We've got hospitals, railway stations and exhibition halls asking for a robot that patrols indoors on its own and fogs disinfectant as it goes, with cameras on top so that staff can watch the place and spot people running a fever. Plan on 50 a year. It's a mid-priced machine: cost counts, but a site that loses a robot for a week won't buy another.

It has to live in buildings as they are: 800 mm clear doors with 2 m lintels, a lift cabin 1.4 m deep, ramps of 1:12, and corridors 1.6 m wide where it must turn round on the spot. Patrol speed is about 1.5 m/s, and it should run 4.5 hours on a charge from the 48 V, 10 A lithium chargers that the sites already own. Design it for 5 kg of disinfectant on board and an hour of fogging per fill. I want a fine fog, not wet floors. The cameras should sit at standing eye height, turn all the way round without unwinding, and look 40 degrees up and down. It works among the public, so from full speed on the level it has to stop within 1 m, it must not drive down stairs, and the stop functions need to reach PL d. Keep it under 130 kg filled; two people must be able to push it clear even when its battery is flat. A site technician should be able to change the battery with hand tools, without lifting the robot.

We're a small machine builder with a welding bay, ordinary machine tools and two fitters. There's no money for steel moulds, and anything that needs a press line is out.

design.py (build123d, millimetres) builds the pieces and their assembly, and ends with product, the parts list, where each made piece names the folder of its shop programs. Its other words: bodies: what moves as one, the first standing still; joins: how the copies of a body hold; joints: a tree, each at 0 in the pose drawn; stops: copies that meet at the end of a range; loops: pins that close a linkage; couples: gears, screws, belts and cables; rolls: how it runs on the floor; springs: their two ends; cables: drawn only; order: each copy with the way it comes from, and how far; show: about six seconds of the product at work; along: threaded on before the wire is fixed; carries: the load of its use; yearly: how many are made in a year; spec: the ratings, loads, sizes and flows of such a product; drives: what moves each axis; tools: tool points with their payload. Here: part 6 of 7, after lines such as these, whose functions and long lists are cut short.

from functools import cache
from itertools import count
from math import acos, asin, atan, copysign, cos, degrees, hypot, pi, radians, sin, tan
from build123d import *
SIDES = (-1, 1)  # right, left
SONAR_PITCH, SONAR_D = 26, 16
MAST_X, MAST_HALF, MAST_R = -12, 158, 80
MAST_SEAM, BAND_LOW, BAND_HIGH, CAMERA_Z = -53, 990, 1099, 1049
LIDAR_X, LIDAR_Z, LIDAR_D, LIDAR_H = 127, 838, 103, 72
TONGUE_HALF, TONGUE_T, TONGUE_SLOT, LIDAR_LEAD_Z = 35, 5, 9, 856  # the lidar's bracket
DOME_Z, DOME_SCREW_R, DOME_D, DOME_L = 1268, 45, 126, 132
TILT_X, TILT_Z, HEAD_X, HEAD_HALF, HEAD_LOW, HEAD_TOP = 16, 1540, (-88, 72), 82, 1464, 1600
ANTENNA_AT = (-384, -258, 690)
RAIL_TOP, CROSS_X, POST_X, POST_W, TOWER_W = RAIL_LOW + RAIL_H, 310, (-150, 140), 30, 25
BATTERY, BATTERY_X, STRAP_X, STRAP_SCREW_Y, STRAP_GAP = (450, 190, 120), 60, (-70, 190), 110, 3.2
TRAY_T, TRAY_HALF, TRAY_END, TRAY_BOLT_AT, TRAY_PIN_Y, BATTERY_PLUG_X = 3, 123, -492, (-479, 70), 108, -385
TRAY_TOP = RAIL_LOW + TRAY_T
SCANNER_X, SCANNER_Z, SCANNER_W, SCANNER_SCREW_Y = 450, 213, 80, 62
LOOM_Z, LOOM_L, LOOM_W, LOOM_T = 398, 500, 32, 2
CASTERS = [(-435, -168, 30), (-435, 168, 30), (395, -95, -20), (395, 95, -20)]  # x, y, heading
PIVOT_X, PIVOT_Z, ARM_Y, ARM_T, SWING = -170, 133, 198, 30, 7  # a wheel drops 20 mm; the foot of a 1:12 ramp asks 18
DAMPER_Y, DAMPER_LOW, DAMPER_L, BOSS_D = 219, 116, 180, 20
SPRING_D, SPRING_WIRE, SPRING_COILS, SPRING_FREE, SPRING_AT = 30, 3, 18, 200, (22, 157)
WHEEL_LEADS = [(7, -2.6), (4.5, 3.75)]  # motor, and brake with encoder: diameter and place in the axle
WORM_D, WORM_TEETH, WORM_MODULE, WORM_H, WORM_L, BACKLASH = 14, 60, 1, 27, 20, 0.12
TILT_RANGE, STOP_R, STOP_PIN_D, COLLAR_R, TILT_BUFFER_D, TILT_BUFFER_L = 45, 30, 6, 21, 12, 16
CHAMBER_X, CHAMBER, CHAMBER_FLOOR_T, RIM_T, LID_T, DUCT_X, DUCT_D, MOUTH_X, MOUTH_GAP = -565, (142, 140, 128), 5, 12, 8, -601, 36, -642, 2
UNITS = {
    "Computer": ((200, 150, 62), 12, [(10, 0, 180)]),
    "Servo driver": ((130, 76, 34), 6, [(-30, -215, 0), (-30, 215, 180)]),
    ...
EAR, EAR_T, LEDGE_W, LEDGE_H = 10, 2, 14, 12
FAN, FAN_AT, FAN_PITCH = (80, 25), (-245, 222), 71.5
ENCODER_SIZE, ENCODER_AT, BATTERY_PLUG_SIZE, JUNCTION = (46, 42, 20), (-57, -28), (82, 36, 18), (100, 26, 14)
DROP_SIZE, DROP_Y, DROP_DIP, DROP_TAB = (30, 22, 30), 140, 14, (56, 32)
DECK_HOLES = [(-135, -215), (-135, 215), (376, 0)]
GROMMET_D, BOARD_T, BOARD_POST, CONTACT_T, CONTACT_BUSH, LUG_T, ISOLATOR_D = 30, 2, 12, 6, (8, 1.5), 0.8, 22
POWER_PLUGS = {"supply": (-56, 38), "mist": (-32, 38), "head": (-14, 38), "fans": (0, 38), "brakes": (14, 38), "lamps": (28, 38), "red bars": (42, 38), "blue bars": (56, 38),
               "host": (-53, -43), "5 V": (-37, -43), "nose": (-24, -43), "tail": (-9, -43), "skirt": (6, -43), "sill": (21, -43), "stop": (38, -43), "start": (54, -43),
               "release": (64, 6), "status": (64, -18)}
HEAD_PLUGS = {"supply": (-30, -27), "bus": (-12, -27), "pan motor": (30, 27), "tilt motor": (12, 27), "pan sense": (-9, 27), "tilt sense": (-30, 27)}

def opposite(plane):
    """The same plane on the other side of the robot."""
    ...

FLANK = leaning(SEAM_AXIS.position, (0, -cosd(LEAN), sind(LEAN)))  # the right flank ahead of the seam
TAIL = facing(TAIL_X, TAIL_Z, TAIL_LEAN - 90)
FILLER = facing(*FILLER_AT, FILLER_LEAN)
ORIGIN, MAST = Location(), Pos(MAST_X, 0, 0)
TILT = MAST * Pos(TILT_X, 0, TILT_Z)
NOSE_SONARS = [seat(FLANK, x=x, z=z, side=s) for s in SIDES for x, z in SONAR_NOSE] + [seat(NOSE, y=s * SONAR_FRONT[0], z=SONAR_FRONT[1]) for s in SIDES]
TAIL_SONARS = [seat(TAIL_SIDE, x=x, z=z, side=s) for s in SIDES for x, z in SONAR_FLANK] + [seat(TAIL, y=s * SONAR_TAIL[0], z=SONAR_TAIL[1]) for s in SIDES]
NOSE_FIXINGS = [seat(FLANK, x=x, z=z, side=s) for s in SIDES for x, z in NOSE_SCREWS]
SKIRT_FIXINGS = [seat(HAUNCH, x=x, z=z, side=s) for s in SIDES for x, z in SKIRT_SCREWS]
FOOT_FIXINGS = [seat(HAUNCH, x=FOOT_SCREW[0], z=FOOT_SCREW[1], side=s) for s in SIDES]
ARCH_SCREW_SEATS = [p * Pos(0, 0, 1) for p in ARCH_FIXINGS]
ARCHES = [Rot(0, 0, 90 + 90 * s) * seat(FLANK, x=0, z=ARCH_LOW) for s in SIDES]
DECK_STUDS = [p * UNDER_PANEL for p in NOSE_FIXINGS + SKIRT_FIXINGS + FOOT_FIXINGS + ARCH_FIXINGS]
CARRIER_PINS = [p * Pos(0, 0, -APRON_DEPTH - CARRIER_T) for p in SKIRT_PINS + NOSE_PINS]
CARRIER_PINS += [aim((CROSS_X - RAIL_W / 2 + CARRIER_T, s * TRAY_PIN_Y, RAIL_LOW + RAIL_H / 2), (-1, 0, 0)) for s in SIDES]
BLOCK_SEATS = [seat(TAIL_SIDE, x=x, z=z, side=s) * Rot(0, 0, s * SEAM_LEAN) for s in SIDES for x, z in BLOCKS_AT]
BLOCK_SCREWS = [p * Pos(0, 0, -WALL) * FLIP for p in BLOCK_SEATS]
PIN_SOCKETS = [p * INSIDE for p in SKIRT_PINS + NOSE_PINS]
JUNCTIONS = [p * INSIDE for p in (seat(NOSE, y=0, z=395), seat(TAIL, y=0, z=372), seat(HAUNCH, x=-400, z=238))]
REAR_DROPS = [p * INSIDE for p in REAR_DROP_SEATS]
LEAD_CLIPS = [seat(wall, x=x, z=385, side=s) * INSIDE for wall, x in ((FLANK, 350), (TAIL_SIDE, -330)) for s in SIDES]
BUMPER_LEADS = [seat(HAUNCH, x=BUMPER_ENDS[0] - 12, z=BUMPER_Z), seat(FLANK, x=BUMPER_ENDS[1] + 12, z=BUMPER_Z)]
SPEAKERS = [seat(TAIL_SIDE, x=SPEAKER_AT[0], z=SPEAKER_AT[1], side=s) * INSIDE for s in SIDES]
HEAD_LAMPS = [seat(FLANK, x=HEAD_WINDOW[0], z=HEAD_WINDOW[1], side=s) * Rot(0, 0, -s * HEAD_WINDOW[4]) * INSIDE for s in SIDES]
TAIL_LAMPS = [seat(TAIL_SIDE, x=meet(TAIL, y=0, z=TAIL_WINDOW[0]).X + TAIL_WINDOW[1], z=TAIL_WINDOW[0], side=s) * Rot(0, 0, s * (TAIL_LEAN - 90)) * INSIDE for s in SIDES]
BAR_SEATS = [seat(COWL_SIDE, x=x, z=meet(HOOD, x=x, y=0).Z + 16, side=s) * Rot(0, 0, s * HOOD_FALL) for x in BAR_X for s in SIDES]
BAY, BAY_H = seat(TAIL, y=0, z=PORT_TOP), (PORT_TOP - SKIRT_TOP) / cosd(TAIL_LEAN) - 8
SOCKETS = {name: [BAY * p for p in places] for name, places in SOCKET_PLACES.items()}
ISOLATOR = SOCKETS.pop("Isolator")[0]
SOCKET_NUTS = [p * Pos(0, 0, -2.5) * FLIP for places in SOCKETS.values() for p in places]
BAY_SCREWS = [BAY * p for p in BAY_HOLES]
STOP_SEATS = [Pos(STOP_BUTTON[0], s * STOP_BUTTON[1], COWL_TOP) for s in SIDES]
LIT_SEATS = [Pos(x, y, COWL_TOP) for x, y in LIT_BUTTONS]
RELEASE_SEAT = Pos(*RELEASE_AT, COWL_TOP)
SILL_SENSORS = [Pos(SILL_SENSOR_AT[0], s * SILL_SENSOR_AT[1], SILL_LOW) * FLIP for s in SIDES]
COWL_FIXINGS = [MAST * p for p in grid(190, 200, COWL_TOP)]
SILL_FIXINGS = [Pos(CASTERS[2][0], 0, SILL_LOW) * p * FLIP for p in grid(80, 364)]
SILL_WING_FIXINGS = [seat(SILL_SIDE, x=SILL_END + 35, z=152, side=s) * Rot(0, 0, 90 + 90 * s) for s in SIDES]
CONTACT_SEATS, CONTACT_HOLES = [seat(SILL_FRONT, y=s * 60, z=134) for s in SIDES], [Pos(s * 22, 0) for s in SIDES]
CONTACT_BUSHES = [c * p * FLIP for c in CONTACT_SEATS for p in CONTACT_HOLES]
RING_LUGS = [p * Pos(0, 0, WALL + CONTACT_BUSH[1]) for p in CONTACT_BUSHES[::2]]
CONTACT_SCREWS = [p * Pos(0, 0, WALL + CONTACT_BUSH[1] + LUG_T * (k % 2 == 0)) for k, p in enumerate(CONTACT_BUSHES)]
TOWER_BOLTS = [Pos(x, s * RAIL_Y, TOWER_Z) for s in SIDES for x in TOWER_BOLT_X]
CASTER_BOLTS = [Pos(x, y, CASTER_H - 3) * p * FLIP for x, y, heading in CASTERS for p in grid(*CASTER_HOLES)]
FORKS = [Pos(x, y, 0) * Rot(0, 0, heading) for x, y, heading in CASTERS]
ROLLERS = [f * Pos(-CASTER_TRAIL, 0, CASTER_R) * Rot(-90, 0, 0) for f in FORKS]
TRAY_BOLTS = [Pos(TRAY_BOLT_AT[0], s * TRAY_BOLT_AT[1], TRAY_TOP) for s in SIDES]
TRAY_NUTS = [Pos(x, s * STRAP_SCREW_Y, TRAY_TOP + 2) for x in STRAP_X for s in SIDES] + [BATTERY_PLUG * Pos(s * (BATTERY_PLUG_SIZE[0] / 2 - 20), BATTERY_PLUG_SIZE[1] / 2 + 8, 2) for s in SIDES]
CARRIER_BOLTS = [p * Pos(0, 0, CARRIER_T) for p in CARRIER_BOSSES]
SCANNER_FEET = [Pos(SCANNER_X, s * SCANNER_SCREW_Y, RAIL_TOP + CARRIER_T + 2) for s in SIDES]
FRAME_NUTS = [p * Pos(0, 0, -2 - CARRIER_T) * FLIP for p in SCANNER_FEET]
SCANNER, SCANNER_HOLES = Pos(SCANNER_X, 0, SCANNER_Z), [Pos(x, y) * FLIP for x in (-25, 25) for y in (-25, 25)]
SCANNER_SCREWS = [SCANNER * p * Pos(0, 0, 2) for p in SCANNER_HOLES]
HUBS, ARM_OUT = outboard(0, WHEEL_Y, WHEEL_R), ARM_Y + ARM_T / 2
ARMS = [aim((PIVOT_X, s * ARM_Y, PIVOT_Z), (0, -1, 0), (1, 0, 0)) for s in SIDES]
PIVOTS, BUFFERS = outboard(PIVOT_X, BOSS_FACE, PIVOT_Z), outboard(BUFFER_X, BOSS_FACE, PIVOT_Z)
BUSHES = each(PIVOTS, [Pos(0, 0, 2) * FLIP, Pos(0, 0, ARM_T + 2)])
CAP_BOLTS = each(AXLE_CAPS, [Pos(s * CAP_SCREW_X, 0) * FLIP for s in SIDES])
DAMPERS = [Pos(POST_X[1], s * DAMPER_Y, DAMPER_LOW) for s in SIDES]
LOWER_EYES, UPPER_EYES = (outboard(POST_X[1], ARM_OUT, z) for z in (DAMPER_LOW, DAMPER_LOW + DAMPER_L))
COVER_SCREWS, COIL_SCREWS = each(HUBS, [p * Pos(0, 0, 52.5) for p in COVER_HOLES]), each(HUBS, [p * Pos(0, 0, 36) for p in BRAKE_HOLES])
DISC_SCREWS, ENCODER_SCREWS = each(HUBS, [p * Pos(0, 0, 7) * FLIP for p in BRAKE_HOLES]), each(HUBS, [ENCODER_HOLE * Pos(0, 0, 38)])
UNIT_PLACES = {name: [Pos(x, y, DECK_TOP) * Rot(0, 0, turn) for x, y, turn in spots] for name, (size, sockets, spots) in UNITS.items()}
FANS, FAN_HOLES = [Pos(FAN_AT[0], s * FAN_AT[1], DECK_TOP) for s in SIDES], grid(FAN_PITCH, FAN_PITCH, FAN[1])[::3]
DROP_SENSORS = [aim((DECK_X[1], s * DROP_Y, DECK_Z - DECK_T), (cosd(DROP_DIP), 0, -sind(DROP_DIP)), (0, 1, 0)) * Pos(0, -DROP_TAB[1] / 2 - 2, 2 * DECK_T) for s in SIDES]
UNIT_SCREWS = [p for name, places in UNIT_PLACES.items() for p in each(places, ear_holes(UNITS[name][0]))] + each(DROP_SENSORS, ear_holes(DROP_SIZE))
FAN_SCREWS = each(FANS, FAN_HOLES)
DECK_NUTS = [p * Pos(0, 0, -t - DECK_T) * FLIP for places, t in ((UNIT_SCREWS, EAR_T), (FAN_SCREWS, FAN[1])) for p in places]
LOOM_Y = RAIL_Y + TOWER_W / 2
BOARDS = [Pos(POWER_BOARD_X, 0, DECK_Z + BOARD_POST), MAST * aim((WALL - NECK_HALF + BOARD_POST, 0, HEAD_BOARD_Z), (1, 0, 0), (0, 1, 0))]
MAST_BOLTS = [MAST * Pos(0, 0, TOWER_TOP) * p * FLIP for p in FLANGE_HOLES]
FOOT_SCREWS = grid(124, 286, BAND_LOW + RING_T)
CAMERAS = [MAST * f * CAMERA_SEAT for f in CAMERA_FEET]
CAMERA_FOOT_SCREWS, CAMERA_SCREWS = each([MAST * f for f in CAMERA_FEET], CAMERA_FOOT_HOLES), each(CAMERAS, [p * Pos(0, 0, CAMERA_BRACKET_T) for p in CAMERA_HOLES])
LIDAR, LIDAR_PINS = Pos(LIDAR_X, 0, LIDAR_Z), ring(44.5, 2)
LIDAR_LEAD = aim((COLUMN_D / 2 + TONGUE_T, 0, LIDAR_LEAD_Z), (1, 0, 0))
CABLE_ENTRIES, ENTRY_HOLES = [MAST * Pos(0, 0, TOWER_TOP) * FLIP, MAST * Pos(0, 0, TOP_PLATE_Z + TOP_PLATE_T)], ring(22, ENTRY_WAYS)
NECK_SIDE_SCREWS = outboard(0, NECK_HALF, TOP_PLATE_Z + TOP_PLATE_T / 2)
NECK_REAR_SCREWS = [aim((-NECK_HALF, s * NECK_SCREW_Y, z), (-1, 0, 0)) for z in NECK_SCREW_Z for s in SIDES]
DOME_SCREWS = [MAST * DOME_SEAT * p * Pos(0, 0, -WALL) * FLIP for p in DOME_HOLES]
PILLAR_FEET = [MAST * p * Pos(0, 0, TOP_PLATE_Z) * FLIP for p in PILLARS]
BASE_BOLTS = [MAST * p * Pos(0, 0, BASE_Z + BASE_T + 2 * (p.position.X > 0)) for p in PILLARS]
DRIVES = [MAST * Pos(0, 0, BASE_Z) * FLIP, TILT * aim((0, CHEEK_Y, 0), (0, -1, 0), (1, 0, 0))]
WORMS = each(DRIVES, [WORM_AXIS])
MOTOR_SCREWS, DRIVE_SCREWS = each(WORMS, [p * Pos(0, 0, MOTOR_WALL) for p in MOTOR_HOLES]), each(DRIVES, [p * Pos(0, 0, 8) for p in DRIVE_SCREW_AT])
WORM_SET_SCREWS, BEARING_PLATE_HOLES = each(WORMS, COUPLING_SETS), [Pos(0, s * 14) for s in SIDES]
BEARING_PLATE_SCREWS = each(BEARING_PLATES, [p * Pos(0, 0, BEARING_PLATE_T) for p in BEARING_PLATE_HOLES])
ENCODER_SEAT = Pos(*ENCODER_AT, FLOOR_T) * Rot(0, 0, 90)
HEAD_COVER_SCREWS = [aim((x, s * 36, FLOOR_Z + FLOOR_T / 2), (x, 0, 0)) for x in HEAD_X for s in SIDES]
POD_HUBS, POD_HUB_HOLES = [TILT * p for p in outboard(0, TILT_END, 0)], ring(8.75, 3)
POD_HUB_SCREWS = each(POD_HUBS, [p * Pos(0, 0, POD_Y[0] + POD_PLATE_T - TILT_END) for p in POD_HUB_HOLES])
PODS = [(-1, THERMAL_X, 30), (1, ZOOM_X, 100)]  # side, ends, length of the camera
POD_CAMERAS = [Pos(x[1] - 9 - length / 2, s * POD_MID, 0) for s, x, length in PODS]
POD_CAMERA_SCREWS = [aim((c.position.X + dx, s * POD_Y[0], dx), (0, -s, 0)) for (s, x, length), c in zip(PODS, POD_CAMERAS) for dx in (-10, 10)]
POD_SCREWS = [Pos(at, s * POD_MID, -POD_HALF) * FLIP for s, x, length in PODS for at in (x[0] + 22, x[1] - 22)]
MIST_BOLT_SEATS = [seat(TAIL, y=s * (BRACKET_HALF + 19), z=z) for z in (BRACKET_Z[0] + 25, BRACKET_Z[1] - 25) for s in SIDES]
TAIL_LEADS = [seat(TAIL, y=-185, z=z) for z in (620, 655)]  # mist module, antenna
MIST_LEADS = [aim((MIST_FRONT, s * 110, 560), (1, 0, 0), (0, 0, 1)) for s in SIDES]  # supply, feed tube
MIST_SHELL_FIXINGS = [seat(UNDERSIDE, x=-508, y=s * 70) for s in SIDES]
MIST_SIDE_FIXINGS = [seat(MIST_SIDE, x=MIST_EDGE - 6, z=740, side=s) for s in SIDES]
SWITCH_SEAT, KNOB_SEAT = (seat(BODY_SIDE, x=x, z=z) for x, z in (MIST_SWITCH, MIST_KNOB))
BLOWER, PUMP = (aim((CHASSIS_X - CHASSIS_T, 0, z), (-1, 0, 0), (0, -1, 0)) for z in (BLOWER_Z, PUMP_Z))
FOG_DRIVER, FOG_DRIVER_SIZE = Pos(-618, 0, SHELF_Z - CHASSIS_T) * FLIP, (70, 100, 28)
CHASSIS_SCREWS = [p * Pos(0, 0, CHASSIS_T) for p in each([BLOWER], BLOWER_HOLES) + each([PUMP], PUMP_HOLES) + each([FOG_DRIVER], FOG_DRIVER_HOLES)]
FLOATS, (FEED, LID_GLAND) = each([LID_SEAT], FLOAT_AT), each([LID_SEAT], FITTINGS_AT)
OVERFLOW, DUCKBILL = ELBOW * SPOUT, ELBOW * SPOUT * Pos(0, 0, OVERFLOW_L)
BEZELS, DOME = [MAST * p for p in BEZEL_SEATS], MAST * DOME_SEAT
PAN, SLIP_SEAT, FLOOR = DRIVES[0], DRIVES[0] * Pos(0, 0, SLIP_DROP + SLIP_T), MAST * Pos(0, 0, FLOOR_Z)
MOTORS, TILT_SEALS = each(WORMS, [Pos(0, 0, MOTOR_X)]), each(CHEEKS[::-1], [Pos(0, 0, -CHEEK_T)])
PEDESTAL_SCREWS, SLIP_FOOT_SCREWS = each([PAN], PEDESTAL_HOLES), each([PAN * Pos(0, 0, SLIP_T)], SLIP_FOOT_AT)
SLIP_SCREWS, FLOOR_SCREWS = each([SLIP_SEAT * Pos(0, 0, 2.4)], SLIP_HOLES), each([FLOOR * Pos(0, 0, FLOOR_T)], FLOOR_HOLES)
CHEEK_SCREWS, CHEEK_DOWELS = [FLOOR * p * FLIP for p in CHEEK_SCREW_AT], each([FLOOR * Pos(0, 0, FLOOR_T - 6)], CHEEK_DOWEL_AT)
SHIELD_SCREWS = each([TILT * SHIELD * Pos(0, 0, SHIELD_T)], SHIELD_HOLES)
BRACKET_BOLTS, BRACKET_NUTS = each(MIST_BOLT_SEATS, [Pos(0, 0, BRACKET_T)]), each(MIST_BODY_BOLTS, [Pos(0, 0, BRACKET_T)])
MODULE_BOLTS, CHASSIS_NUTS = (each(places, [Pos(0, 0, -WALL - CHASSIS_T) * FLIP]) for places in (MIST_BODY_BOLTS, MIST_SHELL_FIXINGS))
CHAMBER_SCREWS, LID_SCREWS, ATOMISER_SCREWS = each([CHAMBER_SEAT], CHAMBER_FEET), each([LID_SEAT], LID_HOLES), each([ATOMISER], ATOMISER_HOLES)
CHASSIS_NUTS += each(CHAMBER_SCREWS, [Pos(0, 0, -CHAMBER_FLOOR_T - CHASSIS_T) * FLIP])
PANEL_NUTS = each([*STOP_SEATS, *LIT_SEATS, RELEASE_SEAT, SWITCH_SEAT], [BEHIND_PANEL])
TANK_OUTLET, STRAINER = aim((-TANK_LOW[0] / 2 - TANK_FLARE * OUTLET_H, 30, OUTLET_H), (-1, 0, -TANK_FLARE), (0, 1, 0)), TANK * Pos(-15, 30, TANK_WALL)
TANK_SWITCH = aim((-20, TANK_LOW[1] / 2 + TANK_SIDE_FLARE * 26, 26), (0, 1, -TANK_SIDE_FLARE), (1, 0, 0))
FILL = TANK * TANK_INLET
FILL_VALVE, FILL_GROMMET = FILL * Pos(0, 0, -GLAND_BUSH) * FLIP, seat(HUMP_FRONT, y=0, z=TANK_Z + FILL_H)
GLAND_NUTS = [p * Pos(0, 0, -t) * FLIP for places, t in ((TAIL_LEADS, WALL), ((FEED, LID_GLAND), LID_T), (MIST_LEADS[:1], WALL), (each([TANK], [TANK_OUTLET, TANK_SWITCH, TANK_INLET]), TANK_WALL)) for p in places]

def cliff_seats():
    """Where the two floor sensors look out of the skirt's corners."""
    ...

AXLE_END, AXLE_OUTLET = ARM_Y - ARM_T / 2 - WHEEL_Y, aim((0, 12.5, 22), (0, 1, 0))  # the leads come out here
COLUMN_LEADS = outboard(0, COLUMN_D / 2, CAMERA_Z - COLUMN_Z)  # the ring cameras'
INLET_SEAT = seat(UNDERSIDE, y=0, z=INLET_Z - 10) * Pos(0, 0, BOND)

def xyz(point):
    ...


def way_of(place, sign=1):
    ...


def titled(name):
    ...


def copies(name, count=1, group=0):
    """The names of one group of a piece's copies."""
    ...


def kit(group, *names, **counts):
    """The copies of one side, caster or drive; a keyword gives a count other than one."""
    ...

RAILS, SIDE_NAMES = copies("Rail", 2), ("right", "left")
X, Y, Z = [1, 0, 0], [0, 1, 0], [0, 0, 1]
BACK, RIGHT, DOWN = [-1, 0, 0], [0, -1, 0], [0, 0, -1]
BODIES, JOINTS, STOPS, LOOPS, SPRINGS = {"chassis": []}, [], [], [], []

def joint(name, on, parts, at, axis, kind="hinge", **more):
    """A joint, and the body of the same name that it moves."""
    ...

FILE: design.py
for k, side in enumerate(SIDE_NAMES):
    joint(f"{side} arm", "chassis", kit(k, "Swing arm", "Axle", "Axle grommet", "Lead bush", "Axle cap", "Stator carrier", "Hub stator", "Brake coil", "Encoder head", "Encoder screw", "Rim bearing inner", "Cover bearing inner",
                                        "Lower eye screw", "End shim", Pivot_bush=2, Cap_bolt=2, Coil_screw=3, Brake_shim=3), ARMS[k], Y, range=[-SWING, SWING])
    joint(f"{side} wheel", f"{side} arm", kit(k, "Wheel rim", "Tyre", "Magnet ring", "Brake disc", "Axle seal", "Rim bearing outer", "Cover bearing outer", "Wheel cover", "Encoder ring", "Cover O-ring",
                                              Disc_screw=3, Cover_screw=6), HUBS[k], Y)
    joint(f"{side} damper rod", f"{side} arm", kit(k, "Damper rod", "Spring"), DAMPERS[k], Y)
    joint(f"{side} damper", f"{side} damper rod", kit(k, "Damper body", "Spring collar"), DAMPERS[k], Z, "slide")
    LOOPS.append({"between": [f"{side} damper", "chassis"], "at": xyz(DAMPERS[k] * Pos(0, 0, DAMPER_L)), "axis": Y})
    STOPS += [{"joint": f"{side} arm", "at": s * SWING, "between": kit(k, "Swing arm", "Arm buffer")} for s in SIDES]
    ends = [xyz(DAMPERS[k] * Pos(0, 0, z)) for z in SPRING_AT]
    SPRINGS.append({"copy": f"Spring-{k + 1}", "from": [f"{side} damper rod", ends[0]], "to": [f"{side} damper", ends[1]]})
for k in range(len(CASTERS)):
    joint(f"swivel {k + 1}", "chassis", kit(k, "Caster fork"), FORKS[k] * Pos(0, 0, 98), Z)
    joint(f"caster {k + 1}", f"swivel {k + 1}", kit(k, "Caster wheel", "Caster tread"), ROLLERS[k], way_of(ROLLERS[k]))
WORM_PARTS = ("Worm", "Stepper rotor", "Coupling", "Worm bearing inner", "Tip bearing inner")
joint("pan", "chassis", [
    *kit(0, "Pan shaft", "Worm wheel", "Home magnet", "Hub set screw", "Slip ring rotor", "Head floor", "Head cover", "Video server", Video_screw=2, Shaft_bearing_inner=2, Floor_screw=4, Cheek=2, Cheek_dowel=4, Cheek_screw=4, Tilt_buffer=2,
         Tilt_stop_screw=2, Tilt_seal=2, Head_cover_screw=4),
    *kit(1, "Worm bracket", "Stepper", "Worm bearing outer", "Tip bearing outer", "Home switch", "Home screw", "Bearing plate", Bearing_plate_screw=2, Shaft_bearing_outer=2, Drive_dowel=2, Drive_screw=2, Motor_screw=4)],
    FLOOR, Z)
joint("tilt", "pan", [
    *kit(0, "Tilt shaft", "Stop collar", "Stop pin", "Thermal plate", "Zoom plate", "Thermal camera", "Zoom camera", "Thermal pod", "Zoom pod", "Sunshield", Pod_hub=2, Hub_grommet=3, Pod_hub_screw=6,
         Pod_camera_screw=4, Pod_screw=4, Thermal_window=1, Camera_window=1, Shield_screw=2),
    *kit(1, "Worm wheel", "Home magnet", "Hub set screw", Shaft_bearing_inner=2), *kit(2, "Hub set screw")], TILT, Y, range=[-TILT_RANGE, TILT_RANGE])
joint("pan worm", "chassis", kit(0, *WORM_PARTS, Worm_set_screw=2), WORMS[0], way_of(WORMS[0]))
joint("tilt worm", "pan", kit(1, *WORM_PARTS, Worm_set_screw=2), WORMS[1], way_of(WORMS[1]))
joint("lidar", "chassis", ["Lidar rotor-1"], LIDAR, Z)
STOPS += [{"joint": "tilt", "at": s * TILT_RANGE, "between": ["Stop pin-1", buffer_copy]} for s, buffer_copy in zip(SIDES, copies("Tilt buffer", 2))]


# The order of assembly

def put(names, way=Z, travel=300, **more):
    return {"put": [names] if isinstance(names, str) else names, "from": way, "travel": travel, **more}


def fit(name, places, first=0, sign=1, travel=40):
    """Steps that put each copy in along its own axis."""
    steps = {}
    for k, place in enumerate(places, first + 1):
        steps.setdefault(tuple(way_of(place, sign)), []).append(f"{titled(name)}-{k}")
    return [put(names, list(way), travel) for way, names in steps.items()]


def reach(name, places, path, first=0):
    """Steps for screws that come round a corner; path gives the moves from each one's place."""
    return [{"put": [f"{titled(name)}-{k}"], "path": [xyz(move) for move in path(place.position)]} for k, place in enumerate(places, first + 1)]


def aside(at, centre, by):
    return Vector(at.X - centre[0], at.Y - centre[1]).normalized() * by


def group(name, base, *steps):
    return {"group": name, "steps": [{"put": [base] if isinstance(base, str) else base}, *steps]}


def share(name, places, k, count, **more):
    """As fit, for one group of the copies."""
    return fit(name, places[k * count:(k + 1) * count], k * count, **more)


def wheel_steps(k):
    out, inward, side = way_of(HUBS[k]), way_of(HUBS[k], -1), SIDE_NAMES[k]
    one = lambda name: f"{titled(name)}-{k + 1}"
    return [
        group(f"{side} axle", one("Axle"), put(one("Lead bush"), way_of(HUBS[k] * AXLE_OUTLET))),
        group(f"{side} stator", one("Stator carrier"), put(one("Hub stator"), out), put(kit(k, Brake_shim=3), inward), put(one("Brake coil"), inward), *share("Coil screw", COIL_SCREWS, k, 3), put(one("Encoder head"), out),
              *share("Encoder screw", ENCODER_SCREWS, k, 1), put(f"@{side} axle", inward)),
        group(f"{side} cover", one("Wheel cover"), put(kit(k, "Cover bearing outer", "Cover bearing inner"), inward), put(one("Encoder ring"), inward), put(one("Cover O-ring"), inward)),
        group(f"{side} wheel", one("Wheel rim"), put(one("Tyre"), inward), put(one("Magnet ring"), out), put(kit(k, "Rim bearing outer", "Rim bearing inner"), out), put(one("Brake disc"), out),
              *share("Disc screw", DISC_SCREWS, k, 3), put(f"@{side} stator", out), put(one("Axle seal"), inward), put(one("Axle grommet"), inward),
              put(one("End shim"), out), put(f"@{side} cover", out), *share("Cover screw", COVER_SCREWS, k, 6)),
        group(f"{side} arm", one("Swing arm"), *share("Pivot bush", BUSHES, k, 2), put(f"@{side} wheel", DOWN), put(one("Axle cap"), DOWN), *share("Cap bolt", CAP_BOLTS, k, 2)),
        group(f"{side} damper", kit(k, "Damper rod", "Damper body"), put(one("Spring")), put(one("Spring collar"))),
        put(one("Arm buffer"), out), put(one("Arm stop screw"), out), put(f"@{side} arm", out), put(one("Pivot pin"), out), put(one("Pivot bolt"), out), put(f"@{side} damper", out),
        put(kit(k, "Lower eye screw", "Upper eye screw"), out),
    ]


def bracket_steps(k):
    """A worm bracket goes on its plate before the wheel does."""
    up = way_of(DRIVES[k])
    return [put(kit(k, Drive_dowel=2), up), put(kit(k, "Worm bracket"), up), *share("Drive screw", DRIVE_SCREWS, k, 2), put(kit(k, "Worm bearing outer", "Worm bearing inner"), X, 150),
            put(kit(k, "Home switch"), up), put(kit(k, "Home screw"), up)]


def worm_steps(k):
    """The worm is screwed into mesh."""
    return [put(kit(k, "Home magnet"), way_of(DRIVES[k]), 20), put(kit(k, "Hub set screw"), X, 100),
            put(kit(k, "Worm"), X, 120, lead=round(pi * WORM_MODULE, 4), at=xyz(WORMS[k])), put(kit(k, "Tip bearing outer", "Tip bearing inner"), X, 100),
            put(kit(k, "Bearing plate"), X, 100), *share("Bearing plate screw", BEARING_PLATE_SCREWS, k, 2), put(kit(k, "Coupling"), BACK, 100),
            put(kit(k, "Stepper", "Stepper rotor"), BACK, 100), *share("Motor screw", MOTOR_SCREWS, k, 4, travel=120), *share("Worm set screw", WORM_SET_SCREWS, k, 2)]


def shaft_bearing(k):
    return kit(k, "Shaft bearing outer", "Shaft bearing inner")


def pod_steps(k, name):
    out = way_of(POD_HUBS[k])
    return [group(f"{name} insert", f"{name} plate-1", put(f"{name} camera-1", out), *share("Pod camera screw", POD_CAMERA_SCREWS, k, 2)),
            group(f"{name} shell", f"{name} pod-1", put(("Thermal window-1", "Camera window-1")[k], X)), put(kit(k, "Pod hub"), out), put(kit(k, "Hub grommet"), out), put(f"@{name} insert", out), *share("Pod hub screw", POD_HUB_SCREWS, k, 3),
            put(f"@{name} shell", out), *share("Pod screw", POD_SCREWS, k, 2)]


def frame_steps(k):
    name, out = SIDE_NAMES[k].capitalize(), way_of(BLOCK_SEATS[3 * k])
    return [put(f"{name} tail lens-1", xyz(Vector(out) + TAIL.z_dir)), group(f"{name} side", f"{name} frame-1", put(f"{name} fin liner-1", way_of(BLOCK_SEATS[3 * k], -1)),
                                                                             *share("Frame block", BLOCK_SEATS, k, 3, sign=-1),
                                                                             put(f"Frame seal-{k + 1}", way_of(BLOCK_SEATS[3 * k], -1))), put(f"@{name} side", out)]


SOCKET_NAMES = [copy for name, places in SOCKETS.items() for copy in copies(name, len(places))]
ORDER = [
    {"put": RAILS}, group("cross tube", "Cross tube-1", *fit("Carrier pin", CARRIER_PINS[4:], 4)), put("@cross tube"), put(copies("Carrier boss", 2)),
    put(kit(0, "Rear caster plate", "Front caster plate"), DOWN), put("Belly plate-1", DOWN), put(copies("Base post", 4)), put(copies("Top bar", 2)),
    put("Bumper carrier-2"), *fit("Pivot boss", PIVOTS, travel=100), *fit("Buffer boss", BUFFERS, travel=100), *fit("Damper boss", UPPER_EYES, travel=100),
    *share("Carrier pin", CARRIER_PINS, 1, 2), *fit("Frame nut", FRAME_NUTS, travel=15),
    *[put(kit(k, "Caster top", "Caster fork", "Caster wheel", "Caster tread"), DOWN) for k in range(4)],
    *[step for k in range(4) for step in reach("Caster bolt", CASTER_BOLTS[4 * k:4 * k + 4], lambda at: [(0, 0, -14), aside(at, CASTERS[k], 45), (0, 0, -120)], 4 * k)],
    *wheel_steps(0), *wheel_steps(1),
    group("scanner", "Scanner bracket-1", put("Low scanner-1"), *fit("Scanner screw", SCANNER_SCREWS)), put("@scanner"), *fit("Scanner foot screw", SCANNER_FEET),
    group("deck", "Deck-1", *fit("Deck standoff", DECK_STUDS, sign=-1), put(copies("Board standoff", 4), DOWN), put(copies("Deck grommet", len(DECK_HOLES))),
          *fit("Deck nut", DECK_NUTS), put(copies("Fan filter", 2), DOWN)),
    put("@deck", travel=400),
    put([copy for name, places in {**UNIT_PLACES, "Fan": FANS}.items() for copy in copies(name, len(places))]), *fit("Drop sensor", DROP_SENSORS), put("Power board-1"), put(copies("Board screw", 4)),
    *fit("Unit screw", UNIT_SCREWS), *fit("Fan screw", FAN_SCREWS),
    group("bay", "Socket bay-1", put(SOCKET_NAMES, way_of(BAY)), *fit("Socket nut", SOCKET_NUTS), put("Isolator-1", way_of(ISOLATOR, -1)), put("Isolator nut-1", way_of(ISOLATOR))),
    group("tower", copies("Foot bar", 2), put(copies("Tower post", 4), travel=500), put("Tower plate-1"), put(kit(0, Lower_tail_arm=2, Upper_tail_arm=2), BACK), put("Tail plate-1", BACK),
          put("Loom rail-1", RIGHT), put("Loom rail-2", Y), put("Cable entry-1", DOWN), put("@bay", way_of(BAY, -1), 100), *fit("Bay screw", BAY_SCREWS)),
    put("@tower", travel=500), *reach("Tower bolt", TOWER_BOLTS, lambda at: [(0, 0, 100), (0, 2 * at.Y, 0)]),
    group("cowl", "Cowl-1", put("Hood seal-1", X, 600), put("Mast seal-1")), put("@cowl"), *fit("Cowl screw", COWL_FIXINGS),
    group("column", "Column-1", put("Mast flange-1", DOWN), put("Lidar bracket-1", X), put("Ring plate-1"), put("Top plate-1"), put("Spine-1", BACK),
          *fit("Column grommet", COLUMN_LEADS), put("Lidar grommet-1", X), put("Cable entry-2"), put(kit(0, "Lidar dowel", "Diamond pin"), DOWN), put(copies("Board standoff", 4, 1), BACK),
          {"put": kit(0, "Lidar base", "Lidar window", "Lidar cap", "Lidar rotor"), "path": [[0, 0, 6], [300, 0, 0]]}, put(copies("Lidar screw"), DOWN),
          put("Head board-1", X), put(copies("Board screw", 4, 1), X), put(copies("Pillar", 4)), *fit("Pillar bolt", PILLAR_FEET)),
    put("@column"), *fit("Mast bolt", MAST_BOLTS),
    *[step for k in range(4) for step in (group(f"camera {k + 1}", kit(k, "Camera bracket"), *share("Ring camera", CAMERAS, k, 1), *share("Camera screw", CAMERA_SCREWS, k, 2)),
                                         put(f"@camera {k + 1}", way_of(CAMERAS[k])))],
    *reach("Camera foot screw", CAMERA_FOOT_SCREWS, lambda at: [(0, 0, 100), aside(at, (MAST_X, 0), 250)]),
    put("Foot front-1", X), put("Foot rear-1", BACK), *fit("Foot screw", FOOT_SCREWS),
    put(kit(0, "Release guard", "Reset button", "Start button", "Release button", Stop_button=2)), *reach("Panel nut", PANEL_NUTS[:5], lambda at: [(0, 0, -70), (-400, 0, 0)]),
    group("band", "Camera band-1", *fit("Lens bezel", BEZELS), *fit("Bezel glass", BEZELS)), put("@band", travel=450),
    group("tilt cheek", "Cheek-1", put(shaft_bearing(3), Y), put(copies("Tilt buffer", 2), Y), put(copies("Tilt stop screw", 2), Y)),
    group("stop", "Stop collar-1", put("Stop pin-1")),
    group("floor", "Head floor-1", put(copies("Cheek dowel", 4)), put("Video server-1"), put(copies("Video screw", 2))),
    # The tilt seals go in after the shaft, so that a sleeve bears on each inner ring while it is pressed
    group("tilt", "Cheek-2", put(shaft_bearing(2), RIGHT), *bracket_steps(1), put("Worm wheel-2", RIGHT), put("Tilt shaft-1", RIGHT), *worm_steps(1),
          put("@stop", RIGHT), put(kit(2, "Hub set screw"), X), put("@tilt cheek", RIGHT), put("Tilt seal-1", Y), put("Tilt seal-2", RIGHT),
          put("Hub grommet-3"), put("@floor", DOWN), *fit("Cheek screw", CHEEK_SCREWS)),
    group("head", "Head base-1", put(shaft_bearing(0), DOWN), put("Pedestal-1"), *fit("Pedestal screw", PEDESTAL_SCREWS), put(shaft_bearing(1)), put("Pan seal-1"), put("Pan shaft-1"),
          *bracket_steps(0), put("Worm wheel-1", DOWN), *worm_steps(0), put("Slip ring bracket-1", DOWN), *fit("Slip foot screw", SLIP_FOOT_SCREWS), put(kit(0, "Slip ring", "Slip ring rotor"), DOWN),
          *fit("Slip ring screw", SLIP_SCREWS)),
    put("@head"), put("Visor-1"), *fit("Base bolt", BASE_BOLTS), put("@tilt"), *reach("Floor screw", FLOOR_SCREWS, lambda at: [(0, 0, 20), (0, 10 - at.Y, 0), (150 if at.X > MAST_X else -150, 0, 0)]),
    put("Head cover-1"), *fit("Head cover screw", HEAD_COVER_SCREWS),
    *pod_steps(0, "Thermal"), *pod_steps(1, "Zoom"), put("Sunshield-1"), *fit("Shield screw", SHIELD_SCREWS),
    group("neck", "Neck front-1", put("Dome camera-1", X), put("Camera window-2", X), *fit("Dome screw", DOME_SCREWS)), put("@neck", X), put("Neck rear-1", BACK),
    *fit("Neck side screw", NECK_SIDE_SCREWS), *fit("Neck rear screw", NECK_REAR_SCREWS),
    group("sill", "Sill-1", *fit("Charging contact", CONTACT_SEATS), *fit("Contact bush", CONTACT_BUSHES), *fit("Ring lug", RING_LUGS), *fit("Contact screw", CONTACT_SCREWS),
          *fit("Floor sensor", SILL_SENSORS, 2)), *fit("Sill block", SILL_WING_FIXINGS),
    put("@sill", X, 450), *fit("Sill screw", SILL_FIXINGS), *fit("Wing screw", SILL_WING_FIXINGS),
    group("nose", "Front shell-1", put("Right head lens-1", xyz(FLANK.z_dir)), put("Left head lens-1", xyz(opposite(FLANK).z_dir)), *fit("Head lamp", HEAD_LAMPS), *fit("Nose sonar", NOSE_SONARS),
          *share("Pin socket", PIN_SOCKETS, 1, 2), *share("Junction box", JUNCTIONS, 0, 1), *share("Lead clip", LEAD_CLIPS, 0, 2), put("Front bumper-1", X)),
    put("@nose", X, 750), *fit("Nose screw", NOSE_FIXINGS),
    group("tail", "Rear shell-1", put("Cowl seal-1"), *fit("Tail lamp", TAIL_LAMPS), *fit("Speaker", SPEAKERS), *fit("Tail sonar", TAIL_SONARS), *fit("Cable gland", TAIL_LEADS),
          *fit("Gland nut", GLAND_NUTS[:2]), *share("Junction box", JUNCTIONS, 1, 1), *share("Lead clip", LEAD_CLIPS, 1, 2),
          *frame_steps(0), *frame_steps(1), *fit("Block screw", BLOCK_SCREWS)),
    put("@tail", BACK, 650), *fit("Frame screw", FOOT_FIXINGS), put("Isolator key-1", way_of(ISOLATOR)),
    *fit("Arch cover", ARCHES), *fit("Arch screw", ARCH_SCREW_SEATS), *fit("Red light bar", BAR_SEATS[:2]), *fit("Blue light bar", BAR_SEATS[2:]),
    *fit("Bar fairing", BAR_SEATS[:2]),
    group("bracket", "Mist bracket-1", put(copies("Bracket nut", 4), X), put("Tank basket-1"), put("Antenna arm-1", X)),
    *fit("Crush sleeve", MIST_BOLT_SEATS), put("@bracket", BACK), *fit("Bracket bolt", BRACKET_BOLTS, travel=20), put("Antenna-1", travel=400),
    group("fogger", "Mist chassis-1", *fit("Chassis nut", CHASSIS_NUTS, travel=20), put("Blower gasket-1", DOWN), put(kit(0, "Blower", "Pump", "Atomiser driver"), BACK), *fit("Chassis screw", CHASSIS_SCREWS)),
    group("mist body", "Mist body-1", put(kit(0, "Mist switch", "Mist knob"), way_of(SWITCH_SEAT)), put(["Panel nut-6", "Knob nut-1"], way_of(SWITCH_SEAT, -1), 40),
          put(kit(0, "Module plug", "Tube grommet"), X), put("Fill grommet-1", way_of(FILL_GROMMET)), put("Gland nut-5", BACK), *fit("Well nut", MIST_SIDE_FIXINGS), put("@fogger", BACK), put(copies("Crush sleeve", 4, 1), X)),
    put("@mist body", BACK), *fit("Module bolt", MODULE_BOLTS),
    group("tank", "Tank-1", put("Tube union-2", way_of(TANK_OUTLET)), put("Tank float switch-1", way_of(TANK_SWITCH)), put("Fill barb-1", way_of(FILL)), *fit("Gland nut", GLAND_NUTS[5:], 5, travel=35),
          put("Fill check valve-1", way_of(FILL_VALVE), 35), put("Strainer-1"), put("Tank lid-1")),
    # The tank is lowered at the front of its basket and slid back, so that its barb enters the grommet
    {"put": ["@tank"], "path": [[7, 0, 0], [0, 0, 300]]}, {"put": ["Tank strap-1"], "in_place": "tied"},
    group("fill hose", "Fill hose-1", put("Hose clip-1", way_of(FILL, -1)), put("Hose clip-2", xyz(FILLER.z_dir))), put("@fill hose", way_of(FILL)),
    *[{"put": [copy], "path": [xyz(FILLER.z_dir * 40), [0, 0, 200]]} for copy in kit(0, "Filler neck", "Filler cap")],
    group("lid", "Chamber lid-1", put("Splash baffle-1", DOWN), put("Duct grommet-1"), put(kit(0, "Low float switch", "High float switch"), DOWN), put(copies("Float nut", 2)),
          put([*kit(0, "Fog duct", "Tube union"), "Cable gland-3"]), *fit("Gland nut", GLAND_NUTS[2:4], 2)),
    group("chamber", "Chamber floor-1", put(kit(0, "Standpipe", Atomiser_post=2)), put("Fog chamber-1"), put(copies("Chamber pipe", 2), Y), put("Chamber rim-1"),
          put(kit(0, "Drain valve", "Overflow elbow"), Y), put(copies("Lid insert", 4)), put("Overflow hose-1", way_of(OVERFLOW)), put(copies("Hose clip", 2, 1), way_of(OVERFLOW)),
          put("Duckbill valve-1", way_of(OVERFLOW)), put("Atomiser-1"), *fit("Atomiser screw", ATOMISER_SCREWS), put("Chamber gasket-1"), put("@lid"), *fit("Lid screw", LID_SCREWS)),
    {"put": ["@chamber"], "path": [[0, 0, 2.5], [-300, 0, 0]]}, *fit("Chamber screw", CHAMBER_SCREWS),
    # The catch bottle rises round the duckbill, then goes onto its tape
    {"put": ["Catch bottle-1"], "path": [[0, 3, 0], [0, 0, -120]]},
    group("mist shell", "Mist shell-1", put("Nozzle-1", BACK), put("Nozzle seal-1", X), put("Inlet grille-1", way_of(INLET_SEAT))), put("@mist shell", BACK),
    *fit("Mist shell screw", MIST_SHELL_FIXINGS), *fit("Mist side screw", MIST_SIDE_FIXINGS),
    group("battery", "Battery tray-1", put(copies("Tray stud", 6), DOWN), put(kit(0, "Battery", "Battery plug")),
          *[step for k in (1, 2) for step in (group(f"strap {k}", f"Battery strap-{k}", put(f"Strap pad-{k}", DOWN)), put(f"@strap {k}"))], *fit("Tray nut", TRAY_NUTS)),
    put("@battery", BACK, 1000), *fit("Tray bolt", TRAY_BOLTS),
    group("carrier", "Bumper carrier-1", *share("Carrier pin", CARRIER_PINS, 0, 2)), put("@carrier", BACK), *fit("Carrier bolt", CARRIER_BOLTS),
    group("skirt", "Skirt-1", *fit("Floor sensor", cliff_seats()), *fit("Rear drop sensor", REAR_DROPS), *share("Pin socket", PIN_SOCKETS, 0, 2), *share("Junction box", JUNCTIONS, 2, 1), put("Rear bumper-1", BACK)),
    put("@skirt", BACK, 450), *fit("Skirt screw", SKIRT_FIXINGS),
]

# Cables and hoses

def cable(d, *corners, finish="black rubber", bend=4):
    """A run through its corners, each rounded; a corner on a moving body comes as (body, point)."""
    bodies = [c[0] if isinstance(c, tuple) and isinstance(c[0], str) else "chassis" for c in corners]
    points = [Vector(xyz(c if body == "chassis" else c[1])) for body, c in zip(bodies, corners)]
    legs = [b - a for a, b in zip(points, points[1:])]
    through = [[bodies[0], xyz(points[0]), xyz(legs[0].normalized())]]
    for k, (before, after) in enumerate(zip(legs, legs[1:]), 1):
        back = min(bend * d * max(1, tan(radians(before.get_angle(after)) / 2)), before.length * (0.95 if k == 1 else 0.48), after.length * (0.95 if k == len(legs) - 1 else 0.48))
        through += [[bodies[k], xyz(points[k] + leg.normalized() * back * s), xyz(leg.normalized())] for leg, s in ((before, -1), (after, 1))]
    return {"d": d, "finish": finish, "through": [*through, [bodies[-1], xyz(points[-1]), xyz(legs[-1].normalized())]]}


def ledge(place, size, sockets, n):
    length, width, height = size
    return (place * Pos((n - (sockets - 1) / 2) * length / sockets, (LEDGE_W - width) / 2, height - LEDGE_H)).position


def port(name, n, k=0):
    """One of the row of sockets on a unit's ledge."""
    return ledge(UNIT_PLACES[name][k], *UNITS[name][:2], n)


def plug(name):
    return (BOARDS[0] * Pos(*POWER_PLUGS[name], BOARD_T)).position


def head_plug(name, out=32):
    return [BOARDS[1] * Pos(*HEAD_PLUGS[name], z) for z in (out, BOARD_T)]


def down_to(socket, z):
    return (socket.X, socket.Y, z), socket


def hop(d, a, b, z, **more):
    """From one socket up, across and down into its neighbour."""
    return cable(d, *down_to(a, z)[::-1], *down_to(b, z), **more)


def behind(place, *depths):
    return [place * Pos(0, 0, -depth) for depth in depths]


def lane(side, *ends):
    """A run's own lane on a loom rail, between two places that lie clear of the tower's posts."""
    layer, row = divmod(next(LANES[side]), 5)
    on_rail = [min(max(x, sum(POST_X) / 2 - LOOM_L / 2), sum(POST_X) / 2 + LOOM_L / 2) for x in ends]
    clear = [next((post + copysign(TOWER_W + 5, x - post) for post in POST_X if abs(x - post) < TOWER_W + 5), x) for x in on_rail]
    return [Vector(x, side * (LOOM_Y + 6 + 5.5 * row), LOOM_Z + 4 + 4.5 * layer) for x in clear]


def to_deck(d, way, x, socket, side=None, **more):
    """From its way there, onto a loom rail at x, along it and down into a socket."""
    start, end = lane(side or copysign(1, socket.Y), x, socket.X)
    return cable(d, *way, start, end, *down_to(socket, end.Z), **more)


def loom(d, a, b, **more):
    """From socket to socket by the nearer loom rail."""
    start, end = lane(copysign(1, a.Y + b.Y), a.X, b.X)
    return cable(d, *down_to(a, start.Z)[::-1], start, end, *down_to(b, end.Z), **more)


def up_the_mast(d, socket, way, top, *rest):
    """By a loom rail and one way of the cable entries."""
    (start, end), at = lane(copysign(1, socket.Y), socket.X, MAST_X), (MAST * ENTRY_HOLES[way]).position
    return cable(d, *down_to(socket, start.Z)[::-1], start, end, (at.X, at.Y, 600), (at.X, at.Y, top), *rest)


def from_cowl(place, depth):
    at = place.position
    inside = max(-100, min(100, at.Y))
    return [*behind(place, depth, 70), (at.X, inside, 690), (-110, inside, 500)]


def from_bay(place, depth=26):
    return [*behind(place, depth, depth + 45), (-370, place.position.Y, LOOM_Z + 10)]


def to_junction(d, way, k, n, **more):
    return cable(d, *way, *[JUNCTIONS[k] * Pos(8 * (n - 5.5), 0, JUNCTION[2] + out) for out in (25, 0)], **more)


def trunk(d, k, *loop):
    """A shell's loom: its slack lets the shell be drawn back, to reach the plug."""
    top = (UNIT_PLACES["Shell plug"][k] * Pos(15 * (-1) ** k, LEDGE_W / 2, UNITS["Shell plug"][0][2])).position
    return cable(d, *[JUNCTIONS[k] * Pos(JUNCTION[0] / 2 + out, 0, JUNCTION[2] / 2) for out in (0, 5 * d)], *loop, *down_to(top, LOOM_Z + 10))


def wheel_cables(k):
    s, arm, hub = SIDES[k], f"{SIDE_NAMES[k]} arm", HUBS[k]
    (x, y), driver = DECK_HOLES[k], lambda n: port("Servo driver", n if s < 0 else 5 - n, k)
    inside = lambda *points: [(arm, hub * Pos(*p)) for p in points]
    leave = lambda dx: [(dx, 0, 22), (dx, 24, 22), (dx, 24, 39.5)]
    return [
        *[cable(d, *down_to(driver(n), 400)[::-1], (x + dx, y, 400), (x + dx, y, 230), (dx - 50, s * 163, 200), (arm, (dx, s * 161, 175)), *inside((dx, 0, -59), (dx, 0, 22)), bend=3)
          for n, (d, dx) in enumerate(WHEEL_LEADS)],
        *[cable(2.4, *inside(*leave(dx), (dx, 50, 39.5))) for dx in (-2.5, 0, 2.5)],
        cable(2, *inside(*leave(0), (-24, 16, 39.5), (-27, 5, 39.5))), cable(2, *inside((0, 0, 24), (0, 29, 24))),
        hop(8, port("Contactor", k), driver(2), 418, finish="orange rubber"), hop(4, port("Computer", 6 + k), driver(3), 432),
        loom(4, port("Safety relay", k), driver(4)), loom(3, port("Brake release", k), driver(5)), loom(3, (FANS[k] * Pos(30, s * 30, FAN[1])).position, plug("fans")),
    ]


def panel_cables(k):
    """Lamps, speaker, buttons and sensors of one side."""
    s, first = SIDES[k], 6 * k
    climb = lambda p: [p * Pos(SONAR_PITCH / 2, up * (1 if Plane(p).y_dir.Z > 0 else -1), -depth) for up, depth in ((SONAR_D / 2, 8), (45, 14))]
    nose_clip, tail_clip = ([LEAD_CLIPS[n + k] * Pos(way * dx, 0, 9) for dx in (-25, 25)] for n, way in ((0, 1), (2, -1)))
    nose_turn, tail_turn = (410, s * 230, 385), (-400, s * 225, 380)
    nose = [[*climb(NOSE_SONARS[2 * k]), *nose_clip, nose_turn], [*climb(NOSE_SONARS[2 * k + 1]), nose_turn], climb(NOSE_SONARS[4 + k]),
            [*behind(HEAD_LAMPS[k], -8, -30), (280, s * 265, 410), *nose_clip, nose_turn]]
    tail = [[*climb(TAIL_SONARS[2 * k]), tail_turn], [*climb(TAIL_SONARS[2 * k + 1]), *tail_clip, tail_turn], [*climb(TAIL_SONARS[4 + k]), (-430, s * 170, 365)],
            [*behind(TAIL_LAMPS[k], -8, -30), (-270, s * 250, 420), *tail_clip, tail_turn], [*behind(SPEAKERS[k], -34, -55), (-250, s * 250, 430), *tail_clip, tail_turn]]
    by_nose_hole = lambda dy, z: [(NOSE_HOLE_X, s * dy, z), (NOSE_HOLE_X, s * dy, LOOM_Z)]
    return [
        *[to_junction(3, way, 0, first + n) for n, way in enumerate(nose)], *[to_junction(3, way, 1, first + n) for n, way in enumerate(tail)],
        to_junction(3, [*behind(cliff_seats()[k], 14, 45), (-385, s * 215, 215)], 2, k),
        to_junction(3, [*behind(REAR_DROPS[k], -DROP_SIZE[2], -55), (-385, s * 200, 205)], 2, 2 + k),
        cable(3, *behind(SILL_SENSORS[k], 14, 60), (NOSE_HOLE_X, s * 180, 200), *by_nose_hole(9, 200), *down_to(plug("sill"), LOOM_Z)),
        cable(3, DROP_SENSORS[k] * Pos(0, DROP_SIZE[1] / 2, 20), (425, s * DROP_Y, 415), *down_to(port("Safety relay", 2 + k), 415)),
        *[to_deck(3, [*behind(BAR_SEATS[2 * n + k], 0, 30), (60, s * 100, 540)], 60, plug(name), s) for n, name in enumerate(("red bars", "blue bars"))],
        to_deck(4, from_cowl(STOP_SEATS[k], 32), -110, port("Safety relay", 16 + k), finish="yellow rubber"),
        cable(4, RING_LUGS[k] * Pos(17, 0, 2.6), RING_LUGS[k] * Pos(36, 0, 2.6), (450, s * 40, 135), *by_nose_hole(4, 135), *down_to(port("Charge relay", 1, 1), LOOM_Z)),
    ]


def camera_cable(k):
    """From the network switch up the column to a ring camera."""
    s, camera, way = SIDES[k < 2], CAMERAS[k], (2, 3, 7, 8)[k]
    dx = ENTRY_HOLES[way].position.X / 3
    out = [] if k % 2 else [(MAST_X + dx, s * 70, CAMERA_Z), (MAST_X + 32 * dx, s * 55, CAMERA_Z), camera * Pos(0, 0, -45)]
    return up_the_mast(4, port("Network switch", k), way, CAMERA_Z - 60, (MAST_X + dx, s * 15, CAMERA_Z), *out, camera)


def video_port(n, z):
    return [("pan", p) for p in down_to(ledge(FLOOR * ENCODER_SEAT, ENCODER_SIZE, 3, n), z)]


def pod_cable(k):
    s, rear = SIDES[k], POD_CAMERAS[k].position.X - PODS[k][2] / 2
    return cable(2.5, *video_port(k, 1588)[::-1], ("pan", (MAST_X + TILT_X, s * 1.6, 1588)), *[("tilt", TILT * Pos(*p)) for p in ((0, s * 1.6, 0), (0, s * 115, 0), (rear, s * 115, 0))])


def battery_cables(d, y, socket, **more):
    """From the battery to its plug on the tray's tail, and from there round the deck's rear edge."""
    x, half, z, rear = BATTERY_PLUG_X + y / 6, BATTERY_PLUG_SIZE[0] / 2, TRAY_TOP + BATTERY_PLUG_SIZE[2] / 2, BATTERY_X - BATTERY[0] / 2
    return [cable(d, (rear, y, 190), (rear - 60, y, 190), (rear - 140, -105, z + 8), (x, -105, z), (x, -half, z), **more),
            cable(d, (x, half, z), (x, 100, z), (-350, 100, 260), (-350, socket.Y, LOOM_Z + 30), *down_to(socket, LOOM_Z + 30), **more)]


LANES, NOSE_HOLE_X, TUBE, POWER = {s: count() for s in SIDES}, DECK_HOLES[2][0], "#e4dcc8 rubber", "orange rubber"
SLIP_TOP, SLIP_END = (SLIP_SEAT * Pos(0, 0, -18)).position.Z, SLIP_SEAT * Pos(0, 0, 28)
FOG_SOCKET = lambda s, dx=0: FOG_DRIVER * Pos(dx, -s * FOG_DRIVER_SIZE[1] / 2, 14)
CABLES = [
    # 12 mm: two cores of 6 mm2. 8 mm: two of 2.5 mm2. A wheel's 7 mm: three of 1.5 mm2. The isolator's leads: one core of 6 mm2 each
    *battery_cables(12, -30, port("Fuse box", 1), finish=POWER), *battery_cables(3, 60, port("Computer", 11)),
    *[cable(7, *from_bay(ISOLATOR * Pos(dy, 0), 40), *down_to(port("Fuse box", n), LOOM_Z + 10), finish=POWER) for dy, n in ((8, 2), (-8, 3))],
    hop(12, port("Fuse box", 0), port("Contactor", 2), 436, finish=POWER),
    *[hop(d, port("Fuse box", n), port(name, 0), 396) for d, n, name in ((5, 4, "Converter 12 V"), (8, 5, "Converter 24 V"), (5, 6, "Converter 5 V"))],
    *[loom(8, port("Fuse box", 7 + k), port("Charge relay", 0, k), finish=POWER) for k in range(2)], loom(4, port("Fuse box", 9), port("Network switch", 12)),
    loom(8, port("Converter 24 V", 1), plug("supply")), loom(4, port("Converter 5 V", 1), plug("5 V")),
    hop(5, port("Converter 12 V", 1), port("Computer", 10), 420), loom(4, port("Converter 12 V", 2), port("Radio router", 0)),
    hop(5, port("Computer", 0), port("Network switch", 11), 432), hop(5, port("Network switch", 10), port("Radio router", 1), 438),
    hop(3, port("Computer", 1), port("Inertial sensor", 0), 396), hop(3, port("Computer", 2), plug("host"), 400), hop(4, port("Safety relay", 4), plug("stop"), 392),
    loom(4, port("Safety relay", 15), port("Contactor", 3)),
    hop(3, plug("brakes"), port("Safety relay", 5), 396), hop(3, port("Safety relay", 6), port("Brake release", 4), 424), hop(3, plug("release"), port("Brake release", 3), 428),
    *wheel_cables(0), *wheel_cables(1), *panel_cables(0), *panel_cables(1),
    to_deck(3, from_cowl(LIT_SEATS[0], 26), -110, port("Safety relay", 14)), to_deck(3, from_cowl(LIT_SEATS[1], 26), -110, plug("start")),
    to_deck(3, from_cowl(RELEASE_SEAT, 26), -110, port("Brake release", 2)),
    *[cable(5, SCANNER * Pos(-SCANNER_W / 2, dy, 20), (NOSE_HOLE_X + 6, dy, SCANNER_Z + 20), (NOSE_HOLE_X + 6, dy, 420), *down_to(socket, 420))
      for dy, socket in ((4, port("Network switch", 4)), (-4, port("Safety relay", 7)))],
    *[cable(4, *from_bay(p), *down_to(port("Computer", 3 + n), LOOM_Z + 10)) for n, p in enumerate(SOCKETS["Blue socket"])],
    to_deck(4, from_bay(SOCKETS["Green socket"][0]), -255, port("Safety relay", 13)), to_deck(7, from_bay(SOCKETS["Black socket"][0]), -255, port("Charge relay", 1), finish=POWER),

    # Nose, tail and skirt each part from the deck at one plug
    trunk(10, 0, (360, 170, 460), (230, 0, 530), (340, -170, 460)), trunk(12, 1, (-320, -115, 490), (-210, -20, 620), (-350, 50, 470)),
    trunk(6, 2, (-350, -230, 200), (-450, -215, 200), (-420, -165, 230), (-350, -150, 270), (-350, -150, LOOM_Z)),
    to_junction(3, [*behind(BUMPER_LEADS[1], -9, 22), (390, -280, 290), (420, -240, 380)], 0, 5), to_junction(3, behind(BUMPER_LEADS[0], -9, 40), 2, 4),
    hop(4, port("Shell plug", 0), plug("nose"), 380), hop(3, port("Shell plug", 2), plug("lamps"), 384), hop(3, port("Shell plug", 6), port("Safety relay", 8), 400),
    *[loom(d, port("Shell plug", n, 1), socket) for n, (d, socket) in enumerate(((4, plug("tail")), (3, plug("lamps")), (5, plug("mist")), (3, plug("status")), (4, port("Audio amplifier", 2))), 3)],
    loom(3, port("Shell plug", 2, 1), port("Radio router", 2)), loom(4, port("Shell plug", 0, 2), plug("skirt")), loom(3, port("Shell plug", 2, 2), port("Safety relay", 12)),
    to_junction(3, [*behind(Pos(*ANTENNA_AT), 6, 40), *behind(TAIL_LEADS[1], -42, 45), (-400, -185, 400)], 1, 5),

    *[camera_cable(k) for k in range(4)],
    *[up_the_mast(d, socket, way, LIDAR_LEAD_Z - 50, *[MAST * LIDAR_LEAD * Pos(0, 0, z) for z in (-35, 14)], LIDAR * Pos(-LIDAR_D / 2, dy, 8))
      for d, socket, way, dy in ((4, port("Network switch", 5), 4, 2), (2.5, port("Converter 12 V", 3), 5, -2))],
    up_the_mast(4, port("Network switch", 6), 0, DOME_Z, DOME), up_the_mast(4, port("Network switch", 7), 1, 1255, SLIP_END * Pos(0, 0, 25), SLIP_END),
    hop(5, plug("head"), port("Safety relay", 10), 404), up_the_mast(5, port("Safety relay", 11), 6, 1290, (10, -45, 1290), (10, -40, 1245), *head_plug("supply")), up_the_mast(3, plug("host"), 9, 1250, *head_plug("bus")),
    cable(4, MOTORS[0] * Pos(0, 21, -14), *head_plug("pan motor", 30)), cable(3, MOTORS[0] * Pos(-10, 21, -24), MOTORS[0] * Pos(-10, 45, -24), *head_plug("pan sense", 24)),
    cable(2, PAN * Pos(0, 28, 14), PAN * Pos(0, 50, 14), PAN * Pos(0, 50, 80), *head_plug("pan sense", 40)),
    *[cable(3, SLIP_END * Pos(-4, y), SLIP_END * Pos(-4, y, 22), *head_plug(name, 36)) for y, name in ((-5, "tilt motor"), (5, "tilt sense"))],
    cable(3, *[("pan", (MAST_X + x, y, z)) for x, y, z in ((-3, 0, SLIP_TOP), (-3, 0, 1503), (-55, -4, 1503), (-55, 14, 1503))]),
    cable(2, *[("pan", (MAST_X + x, y, z)) for x, y, z in ((0, 4, SLIP_TOP), (0, 4, 1488), (62, 8, 1488), (62, 8, 1586), (TILT_X, 48, 1586), (TILT_X, 48, 1568))]),
    cable(3.5, *[("pan", (MAST_X, -3, z)) for z in (SLIP_TOP, 1512)], *video_port(2, 1512)), pod_cable(0), pod_cable(1),

    loom(4, port("Converter 12 V", 4), port("Audio amplifier", 0)), hop(3, port("Computer", 8), port("Audio amplifier", 1), 412),
    loom(3, port("Shell plug", 4, 2), port("Safety relay", 9)),  # both rear drop sensors

    to_junction(6, [FOG_SOCKET(-1, 20), FOG_SOCKET(-1, 20) * Pos(0, 45), *behind(MIST_LEADS[0], 40), (-430, -110, 560), (-445, -120, 495), (-445, -170, 495), *behind(TAIL_LEADS[0], -52, 45),
                    (-395, -185, 410)], 1, 11, finish="red rubber"),
    *[cable(2, *behind(seat_on, depth, depth + 25), FOG_SOCKET(-1, 8) * Pos(0, 25), FOG_SOCKET(-1, 8)) for seat_on, depth in ((SWITCH_SEAT, 26), (KNOB_SEAT, 16))],
    *[cable(3.2, start, start * Pos(0, 0, 25), FOG_DRIVER * Pos(20, y, 55), FOG_DRIVER * Pos(20, y, FOG_DRIVER_SIZE[2])) for start, y in ((BLOWER * Pos(38, 20, 43), 20), (PUMP * Pos(0, 0, 46), 0))],
    *[cable(2, *behind(p, -8, -24), (-545, s * 112, 746), (-545, s * 112, 574), FOG_SOCKET(s, dx) * Pos(0, -s * 62), FOG_SOCKET(s, dx)) for s, p, dx in zip(SIDES, FLOATS, (-5, 28))],
    cable(4, FOG_SOCKET(1, -5), FOG_SOCKET(1, -5) * Pos(0, -62), (-623, 112, 775), *behind(LID_GLAND, -48, CHAMBER[2] + LID_T - 30)),
